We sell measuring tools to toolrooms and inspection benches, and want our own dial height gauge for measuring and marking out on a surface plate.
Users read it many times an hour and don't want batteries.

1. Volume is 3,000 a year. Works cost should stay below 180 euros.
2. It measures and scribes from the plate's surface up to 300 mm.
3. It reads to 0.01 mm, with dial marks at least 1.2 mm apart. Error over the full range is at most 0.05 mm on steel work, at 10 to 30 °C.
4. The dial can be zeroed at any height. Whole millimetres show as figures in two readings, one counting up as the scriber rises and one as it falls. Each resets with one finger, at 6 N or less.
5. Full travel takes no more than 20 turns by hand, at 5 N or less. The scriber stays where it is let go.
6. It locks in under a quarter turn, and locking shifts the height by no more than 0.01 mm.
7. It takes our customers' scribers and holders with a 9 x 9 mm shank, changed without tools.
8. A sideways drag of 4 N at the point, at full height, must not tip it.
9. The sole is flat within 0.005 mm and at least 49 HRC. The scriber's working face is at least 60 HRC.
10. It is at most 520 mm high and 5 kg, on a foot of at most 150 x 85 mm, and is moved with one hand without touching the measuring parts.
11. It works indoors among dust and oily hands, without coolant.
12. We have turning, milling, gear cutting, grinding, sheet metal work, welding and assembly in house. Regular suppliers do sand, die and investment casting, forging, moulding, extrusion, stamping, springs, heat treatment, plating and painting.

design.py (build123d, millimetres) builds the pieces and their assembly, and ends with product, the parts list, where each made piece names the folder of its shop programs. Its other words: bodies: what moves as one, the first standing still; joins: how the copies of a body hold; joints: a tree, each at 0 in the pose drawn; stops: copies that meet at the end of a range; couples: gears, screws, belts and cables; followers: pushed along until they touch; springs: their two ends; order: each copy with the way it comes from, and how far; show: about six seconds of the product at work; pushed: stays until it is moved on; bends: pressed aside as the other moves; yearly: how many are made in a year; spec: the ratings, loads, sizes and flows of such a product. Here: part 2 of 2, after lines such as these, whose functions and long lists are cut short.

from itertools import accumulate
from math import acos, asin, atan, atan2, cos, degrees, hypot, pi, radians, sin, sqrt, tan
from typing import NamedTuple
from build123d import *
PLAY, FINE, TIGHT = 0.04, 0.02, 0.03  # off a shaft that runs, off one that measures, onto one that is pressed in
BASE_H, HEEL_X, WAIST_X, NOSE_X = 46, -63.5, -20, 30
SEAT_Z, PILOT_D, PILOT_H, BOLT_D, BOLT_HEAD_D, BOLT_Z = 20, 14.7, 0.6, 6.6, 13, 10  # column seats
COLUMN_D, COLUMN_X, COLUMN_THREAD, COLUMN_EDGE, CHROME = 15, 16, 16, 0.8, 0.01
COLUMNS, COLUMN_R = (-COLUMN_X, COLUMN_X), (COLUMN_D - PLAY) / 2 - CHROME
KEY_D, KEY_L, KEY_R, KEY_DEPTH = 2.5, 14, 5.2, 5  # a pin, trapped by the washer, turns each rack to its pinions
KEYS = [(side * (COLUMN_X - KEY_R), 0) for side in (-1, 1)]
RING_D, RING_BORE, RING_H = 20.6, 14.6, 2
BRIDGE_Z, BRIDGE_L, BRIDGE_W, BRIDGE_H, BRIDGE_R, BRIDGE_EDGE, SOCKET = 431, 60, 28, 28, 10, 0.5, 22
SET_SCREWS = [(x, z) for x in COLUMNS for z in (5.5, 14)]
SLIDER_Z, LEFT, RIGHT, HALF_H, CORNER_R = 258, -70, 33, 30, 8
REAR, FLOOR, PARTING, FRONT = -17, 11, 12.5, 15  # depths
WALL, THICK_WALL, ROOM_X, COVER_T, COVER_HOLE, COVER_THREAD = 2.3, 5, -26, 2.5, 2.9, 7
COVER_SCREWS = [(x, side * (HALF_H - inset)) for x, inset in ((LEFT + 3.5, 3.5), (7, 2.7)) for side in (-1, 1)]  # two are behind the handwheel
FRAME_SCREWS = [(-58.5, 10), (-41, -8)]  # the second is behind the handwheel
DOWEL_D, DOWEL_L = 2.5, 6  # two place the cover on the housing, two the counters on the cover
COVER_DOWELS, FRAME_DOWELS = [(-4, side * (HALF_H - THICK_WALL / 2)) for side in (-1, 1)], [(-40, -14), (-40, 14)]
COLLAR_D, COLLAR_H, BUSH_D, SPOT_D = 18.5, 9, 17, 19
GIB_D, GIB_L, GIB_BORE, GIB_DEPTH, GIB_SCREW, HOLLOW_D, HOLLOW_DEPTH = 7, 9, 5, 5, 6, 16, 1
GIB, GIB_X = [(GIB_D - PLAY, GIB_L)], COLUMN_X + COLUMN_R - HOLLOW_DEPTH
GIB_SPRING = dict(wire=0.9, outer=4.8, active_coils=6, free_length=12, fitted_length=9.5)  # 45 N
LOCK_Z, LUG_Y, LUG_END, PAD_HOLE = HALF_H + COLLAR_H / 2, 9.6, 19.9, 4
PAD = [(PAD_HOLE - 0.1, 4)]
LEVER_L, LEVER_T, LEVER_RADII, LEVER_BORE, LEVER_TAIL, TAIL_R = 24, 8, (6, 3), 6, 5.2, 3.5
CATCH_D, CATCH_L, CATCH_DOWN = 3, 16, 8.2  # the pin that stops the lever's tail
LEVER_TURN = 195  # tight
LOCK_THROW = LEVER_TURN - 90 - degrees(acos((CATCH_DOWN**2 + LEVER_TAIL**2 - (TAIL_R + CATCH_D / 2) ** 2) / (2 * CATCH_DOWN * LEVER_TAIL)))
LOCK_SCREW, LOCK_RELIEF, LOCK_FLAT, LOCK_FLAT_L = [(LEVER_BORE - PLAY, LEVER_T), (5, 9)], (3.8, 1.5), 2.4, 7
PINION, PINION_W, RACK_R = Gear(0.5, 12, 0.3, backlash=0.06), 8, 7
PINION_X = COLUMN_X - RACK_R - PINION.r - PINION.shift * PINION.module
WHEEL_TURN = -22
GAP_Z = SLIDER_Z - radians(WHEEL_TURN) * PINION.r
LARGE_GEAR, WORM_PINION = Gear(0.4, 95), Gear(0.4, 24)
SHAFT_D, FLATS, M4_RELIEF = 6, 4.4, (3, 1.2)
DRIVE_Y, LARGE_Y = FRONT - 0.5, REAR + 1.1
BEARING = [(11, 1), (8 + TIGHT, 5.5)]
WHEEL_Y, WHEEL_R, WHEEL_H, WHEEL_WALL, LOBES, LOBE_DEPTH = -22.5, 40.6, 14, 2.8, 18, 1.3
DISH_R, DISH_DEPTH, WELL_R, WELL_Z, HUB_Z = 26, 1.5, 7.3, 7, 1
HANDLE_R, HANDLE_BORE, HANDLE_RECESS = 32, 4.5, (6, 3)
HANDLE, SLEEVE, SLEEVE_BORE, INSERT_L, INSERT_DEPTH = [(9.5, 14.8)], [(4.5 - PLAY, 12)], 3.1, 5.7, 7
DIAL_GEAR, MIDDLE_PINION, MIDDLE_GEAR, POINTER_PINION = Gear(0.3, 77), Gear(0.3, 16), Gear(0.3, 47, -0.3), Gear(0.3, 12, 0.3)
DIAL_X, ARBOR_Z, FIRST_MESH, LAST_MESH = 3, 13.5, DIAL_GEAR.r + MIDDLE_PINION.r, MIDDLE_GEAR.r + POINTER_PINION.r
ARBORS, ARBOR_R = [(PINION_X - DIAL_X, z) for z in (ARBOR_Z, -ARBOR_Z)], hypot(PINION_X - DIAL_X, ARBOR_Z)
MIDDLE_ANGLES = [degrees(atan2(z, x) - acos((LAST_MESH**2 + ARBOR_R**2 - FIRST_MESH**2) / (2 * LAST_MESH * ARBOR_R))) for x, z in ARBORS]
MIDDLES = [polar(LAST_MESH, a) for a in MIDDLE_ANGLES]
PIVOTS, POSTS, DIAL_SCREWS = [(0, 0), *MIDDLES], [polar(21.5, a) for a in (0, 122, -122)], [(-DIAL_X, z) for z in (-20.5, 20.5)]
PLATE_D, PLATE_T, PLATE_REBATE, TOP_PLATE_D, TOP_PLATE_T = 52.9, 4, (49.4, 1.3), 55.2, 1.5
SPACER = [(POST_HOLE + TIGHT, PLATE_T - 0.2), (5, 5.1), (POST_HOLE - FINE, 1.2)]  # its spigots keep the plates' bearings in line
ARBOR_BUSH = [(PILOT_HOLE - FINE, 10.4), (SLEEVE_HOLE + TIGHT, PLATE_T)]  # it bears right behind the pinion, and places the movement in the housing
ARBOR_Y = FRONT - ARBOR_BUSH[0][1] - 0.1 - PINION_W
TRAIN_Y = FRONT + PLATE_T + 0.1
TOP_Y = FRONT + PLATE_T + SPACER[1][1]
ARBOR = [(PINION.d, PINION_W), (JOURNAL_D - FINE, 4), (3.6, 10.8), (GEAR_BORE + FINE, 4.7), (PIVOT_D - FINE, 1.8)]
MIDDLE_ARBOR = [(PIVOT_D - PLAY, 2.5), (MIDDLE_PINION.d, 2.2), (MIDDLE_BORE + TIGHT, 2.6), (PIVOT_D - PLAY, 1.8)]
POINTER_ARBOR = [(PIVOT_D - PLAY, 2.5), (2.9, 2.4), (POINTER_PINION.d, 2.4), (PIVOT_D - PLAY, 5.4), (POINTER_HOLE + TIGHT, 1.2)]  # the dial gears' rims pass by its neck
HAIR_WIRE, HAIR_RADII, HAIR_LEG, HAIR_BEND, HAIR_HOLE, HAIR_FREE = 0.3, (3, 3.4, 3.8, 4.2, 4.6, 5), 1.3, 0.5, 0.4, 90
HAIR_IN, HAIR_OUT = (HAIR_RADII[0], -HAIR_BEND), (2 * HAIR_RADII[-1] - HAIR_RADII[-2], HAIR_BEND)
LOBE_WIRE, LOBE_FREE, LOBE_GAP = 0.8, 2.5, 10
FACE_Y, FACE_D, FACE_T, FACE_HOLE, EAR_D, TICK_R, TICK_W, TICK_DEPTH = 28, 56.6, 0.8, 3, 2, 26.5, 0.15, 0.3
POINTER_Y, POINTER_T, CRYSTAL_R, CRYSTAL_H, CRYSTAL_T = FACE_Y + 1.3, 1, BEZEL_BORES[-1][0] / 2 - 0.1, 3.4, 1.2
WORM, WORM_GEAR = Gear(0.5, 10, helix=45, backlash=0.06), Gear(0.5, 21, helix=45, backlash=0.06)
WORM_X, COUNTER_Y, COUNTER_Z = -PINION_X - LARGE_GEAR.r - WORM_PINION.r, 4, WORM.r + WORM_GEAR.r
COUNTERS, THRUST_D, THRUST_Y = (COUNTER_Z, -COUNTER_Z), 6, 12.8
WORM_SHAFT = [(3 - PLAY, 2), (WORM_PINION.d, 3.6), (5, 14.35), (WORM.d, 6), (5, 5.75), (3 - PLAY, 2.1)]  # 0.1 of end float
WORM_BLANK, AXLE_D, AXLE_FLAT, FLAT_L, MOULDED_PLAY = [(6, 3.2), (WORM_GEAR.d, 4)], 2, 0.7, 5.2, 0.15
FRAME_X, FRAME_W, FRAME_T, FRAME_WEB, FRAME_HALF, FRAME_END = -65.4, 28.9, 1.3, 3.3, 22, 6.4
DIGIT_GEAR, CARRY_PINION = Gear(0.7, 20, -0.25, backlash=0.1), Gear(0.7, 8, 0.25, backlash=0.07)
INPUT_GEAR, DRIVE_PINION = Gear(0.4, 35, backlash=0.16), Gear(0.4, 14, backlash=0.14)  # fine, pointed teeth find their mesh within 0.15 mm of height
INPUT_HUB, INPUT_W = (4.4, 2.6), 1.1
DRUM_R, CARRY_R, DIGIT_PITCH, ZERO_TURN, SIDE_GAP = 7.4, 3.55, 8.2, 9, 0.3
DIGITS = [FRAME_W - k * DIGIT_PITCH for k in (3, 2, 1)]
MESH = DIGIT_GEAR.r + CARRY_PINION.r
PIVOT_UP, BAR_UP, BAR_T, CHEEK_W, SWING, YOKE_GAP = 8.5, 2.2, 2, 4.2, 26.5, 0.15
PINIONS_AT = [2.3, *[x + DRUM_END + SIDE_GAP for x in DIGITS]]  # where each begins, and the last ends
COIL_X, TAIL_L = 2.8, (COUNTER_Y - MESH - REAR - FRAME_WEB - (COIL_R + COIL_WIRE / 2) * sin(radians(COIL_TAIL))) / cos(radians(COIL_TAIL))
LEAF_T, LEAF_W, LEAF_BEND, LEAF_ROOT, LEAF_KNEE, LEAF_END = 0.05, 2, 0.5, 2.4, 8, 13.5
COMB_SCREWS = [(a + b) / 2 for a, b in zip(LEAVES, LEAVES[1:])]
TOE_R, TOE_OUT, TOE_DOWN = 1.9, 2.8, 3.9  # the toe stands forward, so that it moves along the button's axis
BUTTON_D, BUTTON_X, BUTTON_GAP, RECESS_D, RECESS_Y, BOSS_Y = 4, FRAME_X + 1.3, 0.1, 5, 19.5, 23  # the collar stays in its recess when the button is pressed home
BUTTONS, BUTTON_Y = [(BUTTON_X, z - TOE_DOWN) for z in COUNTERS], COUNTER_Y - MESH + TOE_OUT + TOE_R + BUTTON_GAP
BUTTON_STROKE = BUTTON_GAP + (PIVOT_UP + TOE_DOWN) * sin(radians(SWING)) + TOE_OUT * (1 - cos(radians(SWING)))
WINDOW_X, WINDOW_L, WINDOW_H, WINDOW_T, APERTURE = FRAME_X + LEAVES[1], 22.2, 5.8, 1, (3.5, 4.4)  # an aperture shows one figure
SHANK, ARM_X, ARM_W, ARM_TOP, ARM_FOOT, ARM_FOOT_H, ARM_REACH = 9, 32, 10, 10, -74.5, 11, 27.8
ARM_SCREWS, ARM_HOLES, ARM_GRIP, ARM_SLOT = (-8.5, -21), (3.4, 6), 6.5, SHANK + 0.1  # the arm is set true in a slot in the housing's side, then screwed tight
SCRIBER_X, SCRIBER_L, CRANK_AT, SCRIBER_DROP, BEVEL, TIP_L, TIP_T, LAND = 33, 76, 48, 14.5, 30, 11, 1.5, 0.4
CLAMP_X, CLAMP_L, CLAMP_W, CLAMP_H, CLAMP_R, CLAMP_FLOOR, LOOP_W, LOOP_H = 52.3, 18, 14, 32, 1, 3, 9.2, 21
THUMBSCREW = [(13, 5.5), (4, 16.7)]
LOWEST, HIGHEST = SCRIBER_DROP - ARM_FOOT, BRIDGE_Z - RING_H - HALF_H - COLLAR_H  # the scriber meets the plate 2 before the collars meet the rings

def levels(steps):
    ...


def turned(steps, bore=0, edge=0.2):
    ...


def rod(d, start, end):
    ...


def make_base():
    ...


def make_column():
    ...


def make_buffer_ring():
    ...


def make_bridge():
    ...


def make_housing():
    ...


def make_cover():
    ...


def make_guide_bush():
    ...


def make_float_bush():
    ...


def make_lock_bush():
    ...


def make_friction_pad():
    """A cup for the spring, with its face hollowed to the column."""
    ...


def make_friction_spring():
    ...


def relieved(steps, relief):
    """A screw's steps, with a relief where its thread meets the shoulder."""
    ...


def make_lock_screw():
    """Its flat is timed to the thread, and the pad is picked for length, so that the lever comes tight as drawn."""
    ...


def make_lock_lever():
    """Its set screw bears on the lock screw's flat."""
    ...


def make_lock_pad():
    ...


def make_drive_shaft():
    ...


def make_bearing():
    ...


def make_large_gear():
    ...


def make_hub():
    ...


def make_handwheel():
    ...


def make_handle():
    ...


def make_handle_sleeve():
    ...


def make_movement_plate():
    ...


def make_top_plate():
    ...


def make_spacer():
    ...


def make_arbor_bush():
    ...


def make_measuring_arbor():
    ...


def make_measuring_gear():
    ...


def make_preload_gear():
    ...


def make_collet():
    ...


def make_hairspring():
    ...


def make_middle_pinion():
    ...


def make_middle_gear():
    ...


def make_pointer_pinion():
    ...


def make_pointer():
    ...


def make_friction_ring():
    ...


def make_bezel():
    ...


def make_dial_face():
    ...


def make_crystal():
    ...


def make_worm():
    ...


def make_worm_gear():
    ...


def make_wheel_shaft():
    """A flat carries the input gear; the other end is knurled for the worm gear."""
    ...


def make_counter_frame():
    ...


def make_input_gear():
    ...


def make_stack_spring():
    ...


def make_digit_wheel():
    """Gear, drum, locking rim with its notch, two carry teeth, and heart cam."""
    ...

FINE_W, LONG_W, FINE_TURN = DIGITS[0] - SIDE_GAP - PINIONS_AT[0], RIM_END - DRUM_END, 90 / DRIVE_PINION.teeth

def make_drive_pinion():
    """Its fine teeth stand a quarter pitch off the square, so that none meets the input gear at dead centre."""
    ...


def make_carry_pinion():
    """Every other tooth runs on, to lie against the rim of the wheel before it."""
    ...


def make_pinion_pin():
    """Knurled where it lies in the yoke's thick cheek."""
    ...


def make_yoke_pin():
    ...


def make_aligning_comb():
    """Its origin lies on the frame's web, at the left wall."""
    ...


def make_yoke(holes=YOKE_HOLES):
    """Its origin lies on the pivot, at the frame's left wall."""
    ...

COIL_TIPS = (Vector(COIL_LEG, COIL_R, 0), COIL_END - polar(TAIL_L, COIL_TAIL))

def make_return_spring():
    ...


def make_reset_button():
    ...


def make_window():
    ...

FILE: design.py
# ---- Scriber

def make_arm():
    with BuildPart() as arm:
        with BuildSketch(Plane.XZ):
            Polygon((0, ARM_FOOT), (ARM_REACH, ARM_FOOT), (ARM_REACH, ARM_FOOT + ARM_FOOT_H), (ARM_W, ARM_FOOT + ARM_FOOT_H), (ARM_W, ARM_TOP), (0, ARM_TOP), align=None)
        extrude(amount=(SHANK - FINE) / 2, both=True)
        with Locations(Plane.YZ.offset(ARM_W)):
            Hole(GIB_SCREW / 2)
            with Locations([(0, z) for z in ARM_SCREWS]):
                CounterBoreHole(ARM_HOLES[0] / 2, ARM_HOLES[1] / 2, ARM_W - ARM_GRIP)
    return arm.part


def make_clamp():
    with BuildPart() as clamp:
        Box(CLAMP_L, CLAMP_W, CLAMP_H, align=(Align.CENTER, Align.CENTER, Align.MIN))
        fillet(clamp.edges().filter_by(Axis.X), CLAMP_R)
        with Locations((0, 0, CLAMP_FLOOR)):
            Box(CLAMP_L, LOOP_W, LOOP_H, align=(Align.CENTER, Align.CENTER, Align.MIN), mode=Mode.SUBTRACT)
        add(rod(THUMBSCREW[1][0], (0, 0, CLAMP_H), (0, 0, CLAMP_H / 2)), mode=Mode.SUBTRACT)
    return clamp.part


def make_thumbscrew():
    return turned(relieved(THUMBSCREW, M4_RELIEF), edge=0.35)


def on_bevel(z):
    """The point of the scriber's sloping face at that height; the shank's top is z = 0."""
    return SCRIBER_L - (z + SCRIBER_DROP) / tan(radians(BEVEL)), z


TIP_TOP, HEAD_Z = TIP_T - SCRIBER_DROP, 1 - SCRIBER_DROP


def make_scriber():
    nose = on_bevel(TIP_TOP + LAND)
    with BuildPart() as scriber:
        with BuildSketch(Plane.XZ):
            Polygon((0, 0), (0, -SHANK), (CRANK_AT, -SHANK), (CRANK_AT, HEAD_Z), (SCRIBER_L - TIP_L, HEAD_Z), (SCRIBER_L - TIP_L, TIP_TOP),
                    (nose[0], TIP_TOP), nose, on_bevel(0), align=None)
        extrude(amount=SHANK / 2, both=True)
    return scriber.part


# ---- Bought parts

def make_carbide_tip():
    with BuildPart() as tip:
        with BuildSketch(Plane.XZ):
            Polygon((SCRIBER_L - TIP_L, TIP_TOP), (SCRIBER_L - TIP_L, -SCRIBER_DROP), on_bevel(-SCRIBER_DROP), on_bevel(TIP_TOP), align=None)
        extrude(amount=SHANK / 2, both=True)
    return tip.part


def screw(d, length, head_d=0, head_h=0, key=0):
    """Cap screw, or set screw if it has no head."""
    with BuildPart() as piece:
        with Locations((0, 0, -length)):
            add(turned([(d, length), (head_d, head_h)] if head_d else [(d, length)], edge=0.1 * d))
        with BuildSketch(Plane.XY.offset(head_h)):
            RegularPolygon(key / 2, 6, major_radius=False)
        extrude(amount=-0.55 * d, mode=Mode.SUBTRACT)
    return piece.part


def pan_screw(d, length, head_d, head_h):
    with BuildPart() as piece:
        add([rod(d, (0, 0, -length), (0, 0, 0)), rod(head_d, (0, 0, 0), (0, 0, head_h))])
        fillet(piece.edges().sort_by(Axis.Z)[-1], 0.55 * head_h)
        with Locations((0, 0, head_h)), PolarLocations(0, 2, 0, 180):
            Box(1.1 * d, 0.25 * d, 1.2 * head_h, mode=Mode.SUBTRACT)
    return piece.part


def make_insert():
    with BuildPart() as insert:
        add(rod(4, (0, 0, 0), (0, 0, -INSERT_L)))
        Hole(3 / 2)
    return insert.part


def make_dome_nut():
    with BuildPart() as nut:
        with BuildSketch():
            RegularPolygon(3.5, 6, major_radius=False)
        extrude(amount=3.2)
        add(rod(6.6, (0, 0, 3.2), (0, 0, 8)))
        fillet(nut.edges().sort_by(Axis.Z)[-1], 3.2)
        add(rod(4, (0, 0, 0), (0, 0, 4.8)), mode=Mode.SUBTRACT)
    return nut.part


# ---- Places. Turns about y are counter-clockwise as seen from the handwheel

def on_slider(x, y, z):
    return Pos(x, y, SLIDER_Z + z)


def aft(x, y, z, turn=0):
    return on_slider(x, y, z) * Rot(90, 0, 0) * Rot(0, 0, turn)


def fore(x, y, z, turn=0):
    return on_slider(x, y, z) * Rot(-90, 0, 0) * Rot(0, 0, -turn)


def sideways(x, y, z, turn=0):
    return on_slider(x, y, z) * Plane.YZ.location * Rot(0, 0, turn)


def meshing(gear, other, turn, direction):
    """The turn of a gear that lies in that direction from the other."""
    return direction + 180 + 180 / gear.teeth + (direction - turn) * other.teeth / gear.teeth


ARBOR_TURNS = [degrees((GAP_Z - SLIDER_Z - z) / PINION.r) for _, z in ARBORS]
MIDDLE_TURNS = [meshing(MIDDLE_GEAR, POINTER_PINION, 0, a) for a in MIDDLE_ANGLES]
GEAR_TURNS = [meshing(DIAL_GEAR, MIDDLE_PINION, turn, degrees(atan2(z - mz, x - mx))) for turn, (x, z), (mx, mz) in zip(MIDDLE_TURNS, ARBORS, MIDDLES)]
INPUT_TURN = meshing(INPUT_GEAR, DRIVE_PINION, FINE_TURN, 0)
WORM_TURN = 90 + WORM.twist(WORM_SHAFT[3][1] / 2)

WORM_GEAR_TURNS = [a + 180 / WORM_GEAR.teeth - WORM_GEAR.twist(WORM_BLANK[1][1] / 2) for a in (-90, 90)]
GEAR_Y = ARBOR_Y + levels(ARBOR)[3]
HAIR_AT = fore(PINION_X, GEAR_Y + 2.25, -ARBOR_Z, GEAR_TURNS[1])
WHEEL_AT = aft(-PINION_X, WHEEL_Y, 0, WHEEL_TURN)
HANDLE_AT = WHEEL_AT * Pos(HANDLE_R, 0, WHEEL_H)
LOCK_AT = aft(-COLUMN_X, COLUMN_R + PAD[0][1] + levels(LOCK_SCREW)[-1], LOCK_Z, LEVER_TURN)
COILS_AT = [sideways(FRAME_X + COIL_X, COUNTER_Y - MESH, z + PIVOT_UP) for z in COUNTERS]
PIN_X, FLIP = FRAME_X - FRAME_T, Rot(0, 180, 0)

if __name__ == "__main__":
    column, ring, bush, arbor, spacer = make_column(), make_buffer_ring(), make_guide_bush(), make_measuring_arbor(), make_spacer()
    worm_gear, input_gear, digit, carry, yoke = make_worm_gear(), make_input_gear(), make_digit_wheel(), make_carry_pinion(), make_yoke()
    coil, button, window = make_return_spring(), make_reset_button(), make_window()
    axle, pivot, pin, drive, stack = make_wheel_shaft(), make_yoke_pin(), make_pinion_pin(), make_drive_pinion(), make_stack_spring()
    arbor_bush, middle_pinion, middle_gear, dowel = make_arbor_bush(), make_middle_pinion(), make_middle_gear(), turned([(DOWEL_D, DOWEL_L)])
    assembly = Compound(children=[
        Pos() * make_base(),  # Base
        *[Pos(x, 0, SEAT_Z) * Rot(0, 0, 180 * (x > 0)) * column for x in COLUMNS],  # Column
        *[Pos(*at, BOLT_Z) * turned([(KEY_D, KEY_L)], edge=0.25) for at in KEYS],  # Column pin
        *[Pos(x, 0, BOLT_Z - 1.6) * turned([(12, 1.6)], 6.4, 0.05) for x in COLUMNS],  # Column washer
        *[Pos(x, 0, BOLT_Z - 1.6) * FLIP * screw(6, 25, 10, 6, 5) for x in COLUMNS],  # Column screw
        *[Pos(x, 0, z) * ring for z in (BASE_H, BRIDGE_Z - RING_H) for x in COLUMNS],  # Buffer ring
        Pos(0, 0, BRIDGE_Z) * make_bridge(),  # Bridge
        *[Pos(x, -COLUMN_R - 6, BRIDGE_Z + z) * Rot(90, 0, 0) * screw(4, 6, key=2) for x, z in SET_SCREWS],  # Set screw
        on_slider(0, 0, 0) * make_housing(),  # Housing
        *[on_slider(COLUMN_X, 0, 0) * Rot(turn, 0, 0) * Pos(0, 0, -HALF_H - COLLAR_H) * bush for turn in (0, 180)],  # Guide bush
        on_slider(-COLUMN_X, 0, -HALF_H - COLLAR_H) * make_float_bush(),  # Float bush
        on_slider(-COLUMN_X, 0, HALF_H + COLLAR_H) * FLIP * make_lock_bush(),  # Lock bush
        sideways(GIB_X, 0, 0) * make_friction_pad(),  # Friction pad
        sideways(GIB_X + GIB_L - GIB_DEPTH, 0, 0) * make_friction_spring(),  # Friction spring
        sideways(GIB_X + GIB_L - GIB_DEPTH + GIB_SPRING["fitted_length"] + 6, 0, 0) * screw(GIB_SCREW, 6, key=3),  # Friction screw
        fore(-COLUMN_X, COLUMN_R, LOCK_Z) * make_lock_pad(),  # Lock pad
        fore(-COLUMN_X, LUG_END, LOCK_Z) * turned([(10, 0.5)], 5.3, 0.05),  # Lock washer
        LOCK_AT * make_lock_screw(),  # Lock screw
        LOCK_AT * make_lock_lever(),  # Lock lever
        LOCK_AT * Pos(-LOCK_FLAT - 6, 0, LEVER_T / 2) * Rot(0, -90, 0) * screw(4, 6, key=2),  # Lever screw
        fore(-COLUMN_X, 9, LOCK_Z - CATCH_DOWN) * turned([(CATCH_D, CATCH_L)], edge=0.3),  # Stop pin
        *[fore(x, REAR - COVER_T, z) * dowel for x, z in COVER_DOWELS + FRAME_DOWELS],  # Dowel
        aft(0, REAR, 0) * make_cover(),  # Cover
        *[aft(x, REAR - COVER_T, z) * pan_screw(2.5, 8, 5, 2.1) for x, z in COVER_SCREWS],  # Cover screw
        aft(-PINION_X, REAR + BEARING[0][1], 0) * make_bearing(),  # Bearing
        aft(-PINION_X, DRIVE_Y, 0, WHEEL_TURN) * make_drive_shaft(),  # Drive shaft
        fore(-PINION_X, LARGE_Y, 0, meshing(LARGE_GEAR, WORM_PINION, WORM_TURN, 0)) * make_large_gear(),  # Large gear
        WHEEL_AT * Pos(0, 0, HUB_Z) * make_hub(),  # Hub
        WHEEL_AT * make_handwheel(),  # Handwheel
        WHEEL_AT * Pos(0, 0, WELL_Z) * turned([(9, 0.8)], 4.3, 0.05),  # Wheel washer
        WHEEL_AT * Pos(0, 0, WELL_Z + 0.8) * make_dome_nut(),  # Dome nut
        HANDLE_AT * make_insert(),  # Insert
        HANDLE_AT * make_handle_sleeve(),  # Handle sleeve
        HANDLE_AT * Pos(0, 0, 0.1) * make_handle(),  # Handle
        HANDLE_AT * Pos(0, 0, SLEEVE[0][1]) * pan_screw(3, 16, 5.6, 2.4),  # Handle screw
        fore(DIAL_X, FRONT, 0) * make_movement_plate(),  # Movement plate
        fore(DIAL_X, FRONT + PLATE_REBATE[1] - LOBE_WIRE / 2, 0) * make_friction_ring(),  # Friction ring
        *[fore(PINION_X, FRONT - ARBOR_BUSH[0][1], z) * arbor_bush for _, z in ARBORS],  # Arbor bush
        *[fore(PINION_X, ARBOR_Y, z, turn) * arbor for (_, z), turn in zip(ARBORS, ARBOR_TURNS)],  # Measuring arbor
        fore(PINION_X, GEAR_Y, ARBOR_Z, GEAR_TURNS[0]) * make_measuring_gear(),  # Measuring gear
        fore(PINION_X, GEAR_Y + 0.05, -ARBOR_Z, GEAR_TURNS[1]) * make_preload_gear(),  # Preload gear
        HAIR_AT * make_hairspring(),  # Hairspring
        HAIR_AT * Pos(0, 0, 0.8) * make_collet(),  # Collet
        *[fore(DIAL_X + x, TRAIN_Y - MIDDLE_ARBOR[0][1], z, turn) * middle_pinion for (x, z), turn in zip(MIDDLES, MIDDLE_TURNS)],  # Middle pinion
        *[fore(DIAL_X + x, TRAIN_Y + MIDDLE_ARBOR[1][1], z, turn) * middle_gear for (x, z), turn in zip(MIDDLES, MIDDLE_TURNS)],  # Middle gear
        fore(DIAL_X, TRAIN_Y - POINTER_ARBOR[0][1], 0) * make_pointer_pinion(),  # Pointer pinion
        *[fore(DIAL_X + x, FRONT + PLATE_T - SPACER[0][1], z) * spacer for x, z in POSTS],  # Spacer
        fore(DIAL_X, FRONT + 0.1, 0) * make_bezel(),  # Bezel
        fore(DIAL_X, TOP_Y, 0) * make_top_plate(),  # Top plate
        *[fore(DIAL_X + x, TOP_Y + TOP_PLATE_T, z) * pan_screw(2.5, 8, 5, 2.1) for x, z in POSTS],  # Movement screw
        *[aft(DIAL_X + x, FLOOR, z) * pan_screw(2.5, 8, 5, 2.1) for x, z in DIAL_SCREWS],  # Dial screw
        fore(DIAL_X, FACE_Y, 0, 90) * make_dial_face(),  # Dial face
        fore(DIAL_X, POINTER_Y, 0, 90) * make_pointer(),  # Pointer
        fore(DIAL_X, FACE_Y + FACE_T, 0) * make_crystal(),  # Crystal
        on_slider(0, 0, 0) * make_counter_frame(),  # Counter frame
        *[aft(x, REAR - COVER_T, z) * pan_screw(2.5, 5, 5, 2.1) for x, z in FRAME_SCREWS],  # Frame screw
        on_slider(FRAME_X, REAR + FRAME_WEB, 0) * make_aligning_comb(),  # Aligning comb
        *[fore(FRAME_X + x, REAR + FRAME_WEB + LEAF_T, 0) * pan_screw(2, 3, 4, 1.6) for x in COMB_SCREWS],  # Comb screw
        fore(WORM_X, REAR + 0.05 - WORM_SHAFT[0][1], 0, WORM_TURN) * make_worm(),  # Worm
        *[sideways(WORM_X - sum(levels(WORM_BLANK)) / 2, COUNTER_Y, z, turn) * worm_gear for z, turn in zip(COUNTERS, WORM_GEAR_TURNS)],  # Worm gear
        *[sideways(PIN_X, COUNTER_Y, z, INPUT_TURN) * axle for z in COUNTERS],  # Wheel shaft
        *[sideways(FRAME_X, COUNTER_Y, z, INPUT_TURN) * input_gear for z in COUNTERS],  # Input gear
        *[sideways(FRAME_X + INPUT_HUB[1] + INPUT_W, COUNTER_Y, z) * stack for z in COUNTERS],  # Stack spring
        *[sideways(FRAME_X + x, COUNTER_Y, z, ZERO_TURN) * digit for z in COUNTERS for x in DIGITS],  # Digit wheel
        *[sideways(FRAME_X + PINIONS_AT[0], COUNTER_Y - MESH, z) * drive for z in COUNTERS],  # Drive pinion
        *[sideways(FRAME_X + x, COUNTER_Y - MESH, z) * carry for z in COUNTERS for x in PINIONS_AT[1:3]],  # Carry pinion
        *[on_slider(FRAME_X, COUNTER_Y - MESH, z + PIVOT_UP) * yoke for z in COUNTERS],  # Yoke
        *[sideways(PIN_X, COUNTER_Y - MESH, z + PIVOT_UP) * pivot for z in COUNTERS],  # Yoke pin
        *[sideways(PIN_X, COUNTER_Y - MESH, z) * pin for z in COUNTERS],  # Pinion pin
        *[place * coil for place in COILS_AT],  # Return spring
        *[fore(x, BUTTON_Y, z) * button for x, z in BUTTONS],  # Reset button
        *[aft(WINDOW_X, FRONT, z) * window for z in COUNTERS],  # Window
        on_slider(ARM_X, 0, 0) * make_arm(),  # Arm
        *[sideways(ARM_X + ARM_GRIP, 0, z) * screw(3, 12, 5.5, 3, 2.5) for z in ARM_SCREWS],  # Arm screw
        on_slider(CLAMP_X, 0, ARM_FOOT - SHANK - CLAMP_FLOOR) * make_clamp(),  # Clamp
        on_slider(CLAMP_X, 0, ARM_FOOT + ARM_FOOT_H + levels(THUMBSCREW)[-1]) * FLIP * make_thumbscrew(),  # Thumbscrew
        on_slider(SCRIBER_X, 0, ARM_FOOT) * make_scriber(),  # Scriber
        on_slider(SCRIBER_X, 0, ARM_FOOT) * make_carbide_tip(),  # Carbide tip
    ])


def copies(name, *numbers):
    return [f"{name}-{n}" for n in numbers or [1]]


def made(material, finish, *names, **more):
    return {n: {"folder": n.lower().replace(" ", "_"), "material": material, "finish": finish, **more} for n in names}


def thread(male, d, pitch, start, end):
    return {"threads": [{"male": male, "d": d, "pitch": pitch, "from": start, "to": end}]}


def joint(name, at, axis=(0, -1, 0), kind="hinge", on="slider", **more):
    return {"name": name, "type": kind, "on": on, "moves": name, "at": [at[0], at[1], at[2] + SLIDER_Z], "axis": axis, **more}


def couple(follows, drive, ratio, *between):
    return {"follows": follows, "drive": drive, "ratio": ratio, "between": between}


def put(way, travel, *names, **more):
    return {"put": names, "from": way, "travel": travel, **more}


def tip(body, place, point):
    return [body, list((place * Pos(point)).position)]


UP, DOWN, AFT, FORE, PLUS_X, MINUS_X = (0, 0, 1), (0, 0, -1), (0, -1, 0), (0, 1, 0), (1, 0, 0), (-1, 0, 0)
LIFT = [LOWEST - SLIDER_Z, HIGHEST - SLIDER_Z]
PER_DEGREE = radians(PINION.r)
FREE, SLACK = {"lock": -LOCK_THROW}, {"thumbscrew": 360}
ON_FOOT, SCRIBER_OUT = (CLAMP_X, 0, ARM_FOOT + ARM_FOOT_H), 30
THUMB_OUT = (CLAMP_H - CLAMP_FLOOR - SHANK - ARM_FOOT_H + 0.1) / 0.7 * 360
SIDES = [("upper", 1, COUNTER_Z), ("lower", 2, -COUNTER_Z)]
DIGIT_NAMES, PINION_NAMES = ("units", "tens", "hundreds"), ("drive", "first carry", "second carry")
DECADES = [(side, z, k, f"Digit wheel-{3 * n - 2 + k}", f"Carry pinion-{2 * n - 2 + k}" if k else f"Drive pinion-{n}") for side, n, z in SIDES for k in range(3)]
GRIP = ["Friction pad-1", "Column-2"]

product = {
    "name": "Twin-column dial height gauge",
    "yearly": 3000,
    "pieces": {
        **made("cast iron GJS-700-2", "#8f938e paint", "Base"),
        **made("steel C45", "chrome", "Column"),
        **made("rubber NBR", "black rubber", "Buffer ring"),
        **made("aluminium 6063-T6", "aluminium", "Bridge", "Counter frame"),
        **made("aluminium A380", "#b4b9b6 paint", "Housing", **thread(False, 5, 0.8, (-COLUMN_X, LUG_Y, LOCK_Z), (-COLUMN_X, LUG_END, LOCK_Z))),
        **made("aluminium 5052-H32", "#b4b9b6 paint", "Cover"),
        **made("phosphor bronze", "nickel", "Guide bush", "Float bush", "Lock bush"),
        **made("phosphor bronze", "bronze", "Bearing", "Arbor bush", "Friction pad"),
        **made("phosphor bronze", "bronze", "Hairspring", flexible=True),
        **made("stainless spring steel 301", "stainless steel", "Friction ring", "Return spring", "Aligning comb", flexible=True),
        **made("spring steel", "blackened steel", "Friction spring"),
        **made("stainless steel 304", "stainless steel", "Stack spring"),
        **made("stainless steel 303", "stainless steel", "Lock screw", **thread(True, 5, 0.8, (0, 0, 9.5), (0, 0, 17))),
        **made("stainless steel 303", "stainless steel", "Thumbscrew", **thread(True, 4, 0.7, (0, 0, 6.7), (0, 0, 22.2))),
        **made("alloy steel 42CrMo4", "blackened steel", "Drive shaft"),
        **made("stainless steel 303", "stainless steel", "Pinion pin", "Yoke pin", "Wheel shaft", "Handle sleeve", "Middle pinion", "Pointer pinion", "Worm"),
        **made("stainless steel 420", "stainless steel", "Measuring arbor"),
        **made("brass C360", "brass", "Lock pad", "Large gear", "Movement plate", "Measuring gear", "Preload gear", "Collet", "Middle gear", "Spacer", "Worm gear", "Hub"),
        **made("brass C360", "nickel", "Handle"),
        **made("brass C260", "brass", "Top plate"),
        **made("aluminium 6061-T6", "black anodised aluminium", "Bezel"),
        **made("aluminium 5052-H32", "aluminium", "Dial face"),
        **made("aluminium 5052-H32", "black anodised aluminium", "Pointer", "Lock lever"),
        **made("acrylic", "clear", "Crystal", "Window"),
        **made("ABS", "#1d1d20 plastic", "Handwheel"),
        **made("acetal (POM)", "black plastic", "Reset button"),
        **made("acetal (POM)", "white plastic", "Digit wheel", "Input gear"),

        **made("PA6", "#d8d2bc plastic", "Drive pinion", "Carry pinion", "Yoke"),
        **made("steel C45", "nickel", "Arm", "Scriber"),
        **made("mild steel S235", "chrome", "Clamp", **thread(False, 4, 0.7, (0, 0, CLAMP_FLOOR + LOOP_H), (0, 0, CLAMP_H))),
        **{name: {"bought": size} for name, size in {
            "Column screw": "ISO4762 M6x25", "Column washer": "ISO7089 M6", "Cover screw": "ISO7045 M2.5x8", "Frame screw": "ISO7045 M2.5x5",
            "Movement screw": "ISO7045 M2.5x8", "Dial screw": "ISO7045 M2.5x8", "Comb screw": "ISO7045 M2x3", "Handle screw": "ISO7045 M3x16", "Insert": "INSERT M3x5.7",
            "Dome nut": "DIN1587 M4", "Wheel washer": "ISO7089 M4", "Lock washer": "DIN137 M5", "Arm screw": "ISO4762 M3x12",
            "Column pin": "ISO2338 2.5x14", "Stop pin": "ISO2338 3x16", "Dowel": "ISO2338 2.5x6"}.items()},
        **{name: {"bought": f"ISO4026 {size}", "finish": "blackened steel"} for name, size in {"Set screw": "M4x6", "Lever screw": "M4x6", "Friction screw": "M6x6"}.items()},
        "Carbide tip": {"bought": "brazing tip 11 x 9 x 1.5, carbide K10, face lapped, 30 degree edge ground", "material": "tungsten carbide", "finish": "#55575a paint", "grams": 2},
    },
    "bodies": {
        "frame": ["Base-1"],
        # the lock pad floats a few tenths in its hole
        "slider": [f"{n}-1" for n in ("Housing", "Float bush", "Lock bush", "Lock pad", "Lock washer", "Stop pin", "Friction pad", "Friction spring", "Friction screw", "Cover", "Bearing",
                                      "Movement plate", "Friction ring", "Top plate", "Counter frame", "Aligning comb", "Arm")]
        + [c for n in ("Guide bush", "Arbor bush", "Dial screw", "Frame screw", "Comb screw", "Yoke pin", "Return spring", "Window", "Arm screw") for c in copies(n, 1, 2)]
        + [c for n in ("Spacer", "Movement screw") for c in copies(n, 1, 2, 3)] + [c for n in ("Cover screw", "Dowel") for c in copies(n, 1, 2, 3, 4)],
        "wheel": [f"{n}-1" for n in ("Drive shaft", "Large gear", "Hub", "Handwheel", "Wheel washer", "Dome nut", "Insert", "Handle sleeve", "Handle screw")],
        "clamp": ["Clamp-1"], "thumbscrew": ["Thumbscrew-1"], "scriber": ["Scriber-1", "Carbide tip-1"],
        "handle": ["Handle-1"], "lock": ["Lock screw-1", "Lock lever-1", "Lever screw-1"],
        "measuring arbor": ["Measuring arbor-1", "Measuring gear-1"], "preload arbor": ["Measuring arbor-2", "Collet-1", "Hairspring-1"], "preload gear": ["Preload gear-1"],
        "middle": ["Middle pinion-1", "Middle gear-1"], "preload middle": ["Middle pinion-2", "Middle gear-2"],
        "pointer": ["Pointer pinion-1", "Pointer-1"], "bezel": ["Bezel-1", "Dial face-1", "Crystal-1"], "worm": ["Worm-1"],
        **{f"{side} shaft": [f"Wheel shaft-{n}", f"Worm gear-{n}", f"Input gear-{n}", f"Stack spring-{n}"] for side, n, _ in SIDES},
        **{f"{side} yoke": [f"Yoke-{n}", f"Pinion pin-{n}"] for side, n, _ in SIDES},
        **{f"{side} button": [f"Reset button-{n}"] for side, n, _ in SIDES},
        **{f"{side} {DIGIT_NAMES[k]}": [wheel] for side, _, k, wheel, _ in DECADES},
        **{f"{side} {PINION_NAMES[k]}": [driver] for side, _, k, _, driver in DECADES},
    },
    "joins": [
        *[[f"Buffer ring-{n}", f"Column-{2 - n % 2}", "press"] for n in (1, 2, 3, 4)],
        # the bushes are bonded on a setting mandrel, which lines up their bores, vees and slots
        *[[c, "Housing-1", "glue"] for c in [*copies("Guide bush", 1, 2), "Float bush-1", "Lock bush-1", "Window-1", "Window-2"]],
        *[[f"{a}-1", f"{b}-1", "press"] for a, b in (
            ("Bearing", "Cover"), ("Large gear", "Drive shaft"), ("Measuring gear", "Measuring arbor"), ("Pointer", "Pointer pinion"), ("Stop pin", "Housing"))],
        *[[a, b, "press"] for n in (1, 2) for a, b in (
            (f"Dowel-{n}", "Housing-1"), (f"Dowel-{n + 2}", "Counter frame-1"), (f"Arbor bush-{n}", "Movement plate-1"), (f"Middle gear-{n}", f"Middle pinion-{n}"),
            (f"Worm gear-{n}", f"Wheel shaft-{n}"), (f"Input gear-{n}", f"Wheel shaft-{n}"), (f"Yoke pin-{n}", "Counter frame-1"), (f"Pinion pin-{n}", f"Yoke-{n}"))],
        *[[c, "Movement plate-1", "press"] for c in copies("Spacer", 1, 2, 3)],
        ["Collet-1", "Measuring arbor-2", "press"], ["Crystal-1", "Bezel-1", "snap"],
        ["Handwheel-1", "Hub-1", "overmould"],
        ["Insert-1", "Handwheel-1", "press"],  # a knurled insert, melted in
        ["Carbide tip-1", "Scriber-1", "solder"],  # silver-brazed at the nose, before the shank is ground true to the tip's face, and plated
    ],
    "joints": [
        joint("slider", (0, 0, 0), UP, "slide", "frame", range=LIFT, after=FREE, holds_by=GRIP),
        joint("wheel", (-PINION_X, 0, 0), range=[mm / PER_DEGREE for mm in LIFT], after=FREE, holds_by=GRIP),
        joint("handle", tuple(HANDLE_AT.position - (0, 0, SLIDER_Z)), on="wheel"),
        joint("lock", (-COLUMN_X, LUG_END, LOCK_Z), kind="screw", pitch=0.8, range=[-LOCK_THROW, 0], holds_by=["Lock washer-1", "Lock lever-1"]),
        # the thumbscrew bears on the foot and draws the loop, and with it the scriber, up against the foot's underside
        joint("clamp", ON_FOOT, PLUS_X, "slide", range=[0, CLAMP_L], comes_out=True, after={**SLACK, "scriber": SCRIBER_OUT}, holds_by=["Thumbscrew-1", "Arm-1"]),
        joint("thumbscrew", ON_FOOT, UP, "screw", "clamp", pitch=0.7, range=[0, THUMB_OUT], comes_out=True, holds_by=["Thumbscrew-1", "Arm-1"]),
        joint("scriber", (CLAMP_X, 0, ARM_FOOT - SHANK / 2), PLUS_X, "slide", range=[0, SCRIBER_OUT], comes_out=True, after=SLACK, holds_by=["Scriber-1", "Clamp-1"]),
        # the preload gear runs on its arbor, and both turn alike, so the hairspring keeps one winding; it is hinged on the slider
        joint("measuring arbor", (PINION_X, 0, ARBOR_Z)), joint("preload arbor", (PINION_X, 0, -ARBOR_Z)), joint("preload gear", (PINION_X, GEAR_Y, -ARBOR_Z)),
        *[joint(name, (DIAL_X + x, TRAIN_Y, z)) for name, (x, z) in zip(("middle", "preload middle"), MIDDLES)], joint("pointer", (DIAL_X, TRAIN_Y, 0)),
        joint("bezel", (DIAL_X, FRONT, 0), holds_by=["Friction ring-1", "Bezel-1"]),
        joint("worm", (WORM_X, 0, 0)),
        *[joint(f"{side} shaft", (FRAME_X, COUNTER_Y, z), PLUS_X) for side, _, z in SIDES],
        *[joint(f"{side} button", (BUTTON_X, FRONT, z - TOE_DOWN), AFT, "slide", range=[0, BUTTON_STROKE]) for side, _, z in SIDES],
        *[joint(f"{side} yoke", (FRAME_X, COUNTER_Y - MESH, z + PIVOT_UP), MINUS_X, range=[0, SWING]) for side, _, z in SIDES],
        *[joint(f"{side} {DIGIT_NAMES[k]}", (FRAME_X + DIGITS[k], COUNTER_Y, z), PLUS_X) for side, z, k, _, _ in DECADES],
        *[joint(f"{side} {PINION_NAMES[k]}", (FRAME_X + DIGITS[k], COUNTER_Y - MESH, z), PLUS_X, on=f"{side} yoke") for side, z, k, _, _ in DECADES],
    ],
    "stops": [  # downward, the scriber stops on the surface plate; a yoke stops in the cams' notches
        {"joint": "slider", "at": LIFT[1], "between": ["Guide bush-2", "Buffer ring-4"]},
        {"joint": "lock", "at": -LOCK_THROW, "between": ["Lock lever-1", "Stop pin-1"]},
        *[{"joint": f"{side} button", "at": 0, "between": [f"Reset button-{n}", "Housing-1"]} for side, n, _ in SIDES],
        *[{"joint": f"{side} yoke", "at": 0, "between": [f"Pinion pin-{n}", "Counter frame-1"]} for side, n, _ in SIDES],
    ],
    "couples": [
        couple("slider", "wheel", PER_DEGREE, "Column-1", "Drive shaft-1"),
        couple("measuring arbor", "slider", -1 / PER_DEGREE, "Measuring arbor-1", "Column-2"),
        couple("preload arbor", "slider", -1 / PER_DEGREE, "Measuring arbor-2", "Column-2"),
        couple("middle", "measuring arbor", -DIAL_GEAR.teeth / MIDDLE_PINION.teeth, "Middle pinion-1", "Measuring gear-1"),
        couple("pointer", "middle", -MIDDLE_GEAR.teeth / POINTER_PINION.teeth, "Pointer pinion-1", "Middle gear-1"),
        couple("preload middle", "pointer", -POINTER_PINION.teeth / MIDDLE_GEAR.teeth, "Middle gear-2", "Pointer pinion-1"),
        couple("preload gear", "preload middle", -MIDDLE_PINION.teeth / DIAL_GEAR.teeth, "Preload gear-1", "Middle pinion-2"),
        couple("worm", "wheel", -LARGE_GEAR.teeth / WORM_PINION.teeth, "Worm-1", "Large gear-1"),
        *[couple(f"{side} shaft", "worm", z / COUNTER_Z * WORM.teeth / WORM_GEAR.teeth, f"Worm gear-{n}", "Worm-1") for side, n, z in SIDES],
        # these two meshes open while a button is held, and the yoke's fingers then turn the wheels to zero
        *[couple(f"{side} drive", f"{side} shaft", -INPUT_GEAR.teeth / DRIVE_PINION.teeth, f"Drive pinion-{n}", f"Input gear-{n}") for side, n, _ in SIDES],
        *[couple(f"{side} units", f"{side} drive", -CARRY_PINION.teeth / DIGIT_GEAR.teeth, f"Digit wheel-{3 * n - 2}", f"Drive pinion-{n}") for side, n, _ in SIDES],
    ],
    "followers": [
        *[{"joint": f"{side} {name}", "between": pair, "pushed": True} for (*_, before, _), (side, _, k, wheel, driver) in zip(DECADES, DECADES[1:]) if k
          for name, pair in ((PINION_NAMES[k], [driver, before]), (DIGIT_NAMES[k], [wheel, driver]))],
        *[{"joint": f"{side} yoke", "between": [f"Yoke-{n}", f"Reset button-{n}"], "toward": -1} for side, n, _ in SIDES],
    ],
    "bends": [["Aligning comb-1", driver] for *_, driver in DECADES],
    "springs": [
        {"copy": "Hairspring-1", "from": tip("preload arbor", HAIR_AT, (*HAIR_IN, HAIR_BEND + HAIR_LEG)), "to": tip("preload gear", HAIR_AT, (*HAIR_OUT, -HAIR_BEND - HAIR_LEG))},
        *[{"copy": f"Return spring-{n}", "from": tip("slider", at, COIL_TIPS[1]), "to": tip(f"{side} yoke", at, COIL_TIPS[0])} for (side, n, _), at in zip(SIDES, COILS_AT)],
    ],
    "order": [
        {"put": ["Base-1"]},
        put(UP, 30, "Column-1", "Column-2"), put(DOWN, 26, "Column pin-1", "Column pin-2"),
        put(DOWN, 15, "Column washer-1", "Column washer-2"), put(DOWN, 35, "Column screw-1", "Column screw-2"), put(UP, 410, "Buffer ring-1", "Buffer ring-2"),
        {"group": "housing", "steps": [
            {"put": ["Housing-1"]}, put(AFT, 6, "Dowel-1", "Dowel-2"), put(FORE, 8, "Stop pin-1"),
            put(DOWN, 10, "Guide bush-1", "Float bush-1"), put(UP, 15, "Guide bush-2", "Lock bush-1"), put(FORE, 10, "Window-1", "Window-2")]},
        put(UP, 240, "@housing"),
        put(UP, 30, "Buffer ring-3", "Buffer ring-4"), put(UP, 25, "Bridge-1"), put(AFT, 10, *copies("Set screw", 1, 2, 3, 4)),
        put(PLUS_X, 12, "Friction pad-1"), put(PLUS_X, 12, "Friction spring-1"), put(PLUS_X, 10, "Arm-1"),
        put(PLUS_X, 18, "Arm screw-1", "Arm screw-2"), put(PLUS_X, 10, "Friction screw-1"),
        put(FORE, 15, "Lock pad-1"), put(FORE, 8, "Lock washer-1"), put(FORE, 12, "Lock screw-1"), put(FORE, 10, "Lock lever-1"),
        put((-cos(radians(LEVER_TURN)), 0, -sin(radians(LEVER_TURN))), 7, "Lever screw-1"),
        *[{"group": f"middle {n}", "steps": [{"put": [f"Middle pinion-{n}"]}, put(FORE, 6, f"Middle gear-{n}")]} for n in (1, 2)],
        {"group": "movement", "steps": [  # closed and tried on the bench
            {"put": ["Movement plate-1"]}, put(AFT, 6, "Arbor bush-1", "Arbor bush-2"), put(FORE, 6, *copies("Spacer", 1, 2, 3)),
            put(AFT, 15, "Friction ring-1"), put(AFT, 24, "Measuring arbor-1", "Measuring arbor-2"),
            put(FORE, 10, "Measuring gear-1", "Preload gear-1"), put(FORE, 8, "Hairspring-1"), put(FORE, 6, "Collet-1"),
            put(FORE, 12, "Pointer pinion-1"), put(FORE, 15, "@middle 1"), put(FORE, 15, "@middle 2"), put(FORE, 12, "Top plate-1"),
            put(FORE, 10, *copies("Movement screw", 1, 2, 3)), put(AFT, 38, "Bezel-1")]},
        # the lower arbor is wound a quarter turn against the hairspring as its pinion slides into the rack
        put(FORE, 25, "@movement"), put(AFT, 40, "Dial screw-1", "Dial screw-2"), put(FORE, 8, "Dial face-1"), put(FORE, 6, "Pointer-1"), put(FORE, 6, "Crystal-1"),
        {"group": "drive", "steps": [{"put": ["Drive shaft-1"]}, put(AFT, 25, "Large gear-1")]},
        *[{"group": f"shaft {n}", "steps": [{"put": [f"Wheel shaft-{n}"]}, put(PLUS_X, 10, f"Worm gear-{n}")]} for n in (1, 2)],
        *[{"group": f"units {n}", "steps": [{"put": [f"Digit wheel-{3 * n - 2}"]}, put(MINUS_X, 8, f"Stack spring-{n}")]} for n in (1, 2)],
        {"group": "back", "steps": [
            {"put": ["Counter frame-1"]}, put(AFT, 6, "Dowel-3", "Dowel-4"), put(FORE, 25, "Aligning comb-1"), put(FORE, 25, "Comb screw-1", "Comb screw-2"),
            put(FORE, 25, "Return spring-1", "Return spring-2"), put(FORE, 20, "Yoke-1", "Yoke-2"), put(MINUS_X, 35, "Yoke pin-1", "Yoke pin-2"),
            *[put(FORE, 20, driver) for *_, driver in DECADES], put(PLUS_X, 35, "Pinion pin-1", "Pinion pin-2"),
            *[put(FORE, 20, *copies("Digit wheel", k, k + 3)) for k in (3, 2)], put(FORE, 20, "@units 1"), put(FORE, 20, "@units 2"), put(FORE, 20, "Input gear-1", "Input gear-2"),
            put(PLUS_X, 42, "@shaft 1"), put(PLUS_X, 42, "@shaft 2"),
            put(AFT, 35, "Worm-1", lead=2 * pi * WORM.r, at=(WORM_X, COUNTER_Y, SLIDER_Z)),
            put(AFT, 5, "Cover-1"), put(AFT, 6, "Frame screw-1", "Frame screw-2"), put(FORE, 8, "Bearing-1"), put(FORE, 50, "@drive")]},
        put(AFT, 45, "Reset button-1", "Reset button-2"), put(AFT, 35, "@back"), put(AFT, 10, *copies("Cover screw", 1, 2, 3, 4)),
        {"group": "handwheel", "steps": [  # the wheel is moulded round its hub, not slid on
            {"put": ["Hub-1"]}, put(AFT, 10, "Handwheel-1"), put(AFT, 8, "Insert-1"), put(AFT, 5, "Handle sleeve-1"), put(AFT, 15, "Handle-1"), put(AFT, 22, "Handle screw-1")]},
        put(AFT, 15, "@handwheel"), put(AFT, 10, "Wheel washer-1"), put(AFT, 10, "Dome nut-1"),  # nut and handle screw go in with thread locker
        {"group": "scriber", "steps": [{"put": ["Scriber-1"]}, put(DOWN, 5, "Carbide tip-1")]},
        put(PLUS_X, 20, "Clamp-1"), put(PLUS_X, 32, "@scriber"), put(UP, 12, "Thumbscrew-1"),
    ],
    "show": [
        {"move": {"upper button": BUTTON_STROKE, "lower button": BUTTON_STROKE}, "seconds": 0.3},
        {"move": {"upper button": 0, "lower button": 0, **FREE}, "seconds": 0.4},
        {"move": {"wheel": LIFT[0] / PER_DEGREE}, "seconds": 2.4},
        {"move": {"wheel": 0.5 * LIFT[1] / PER_DEGREE}, "seconds": 2.6},
        {"move": {"lock": 0}, "seconds": 0.4},
    ],
    "spec": {"size": [215, None, BRIDGE_Z + BRIDGE_H], "grams": 4600,
             "work": [{"drive": "wheel", "by": "hand", "out": "slider", "travel": 300, "newtons": 5}]},
}
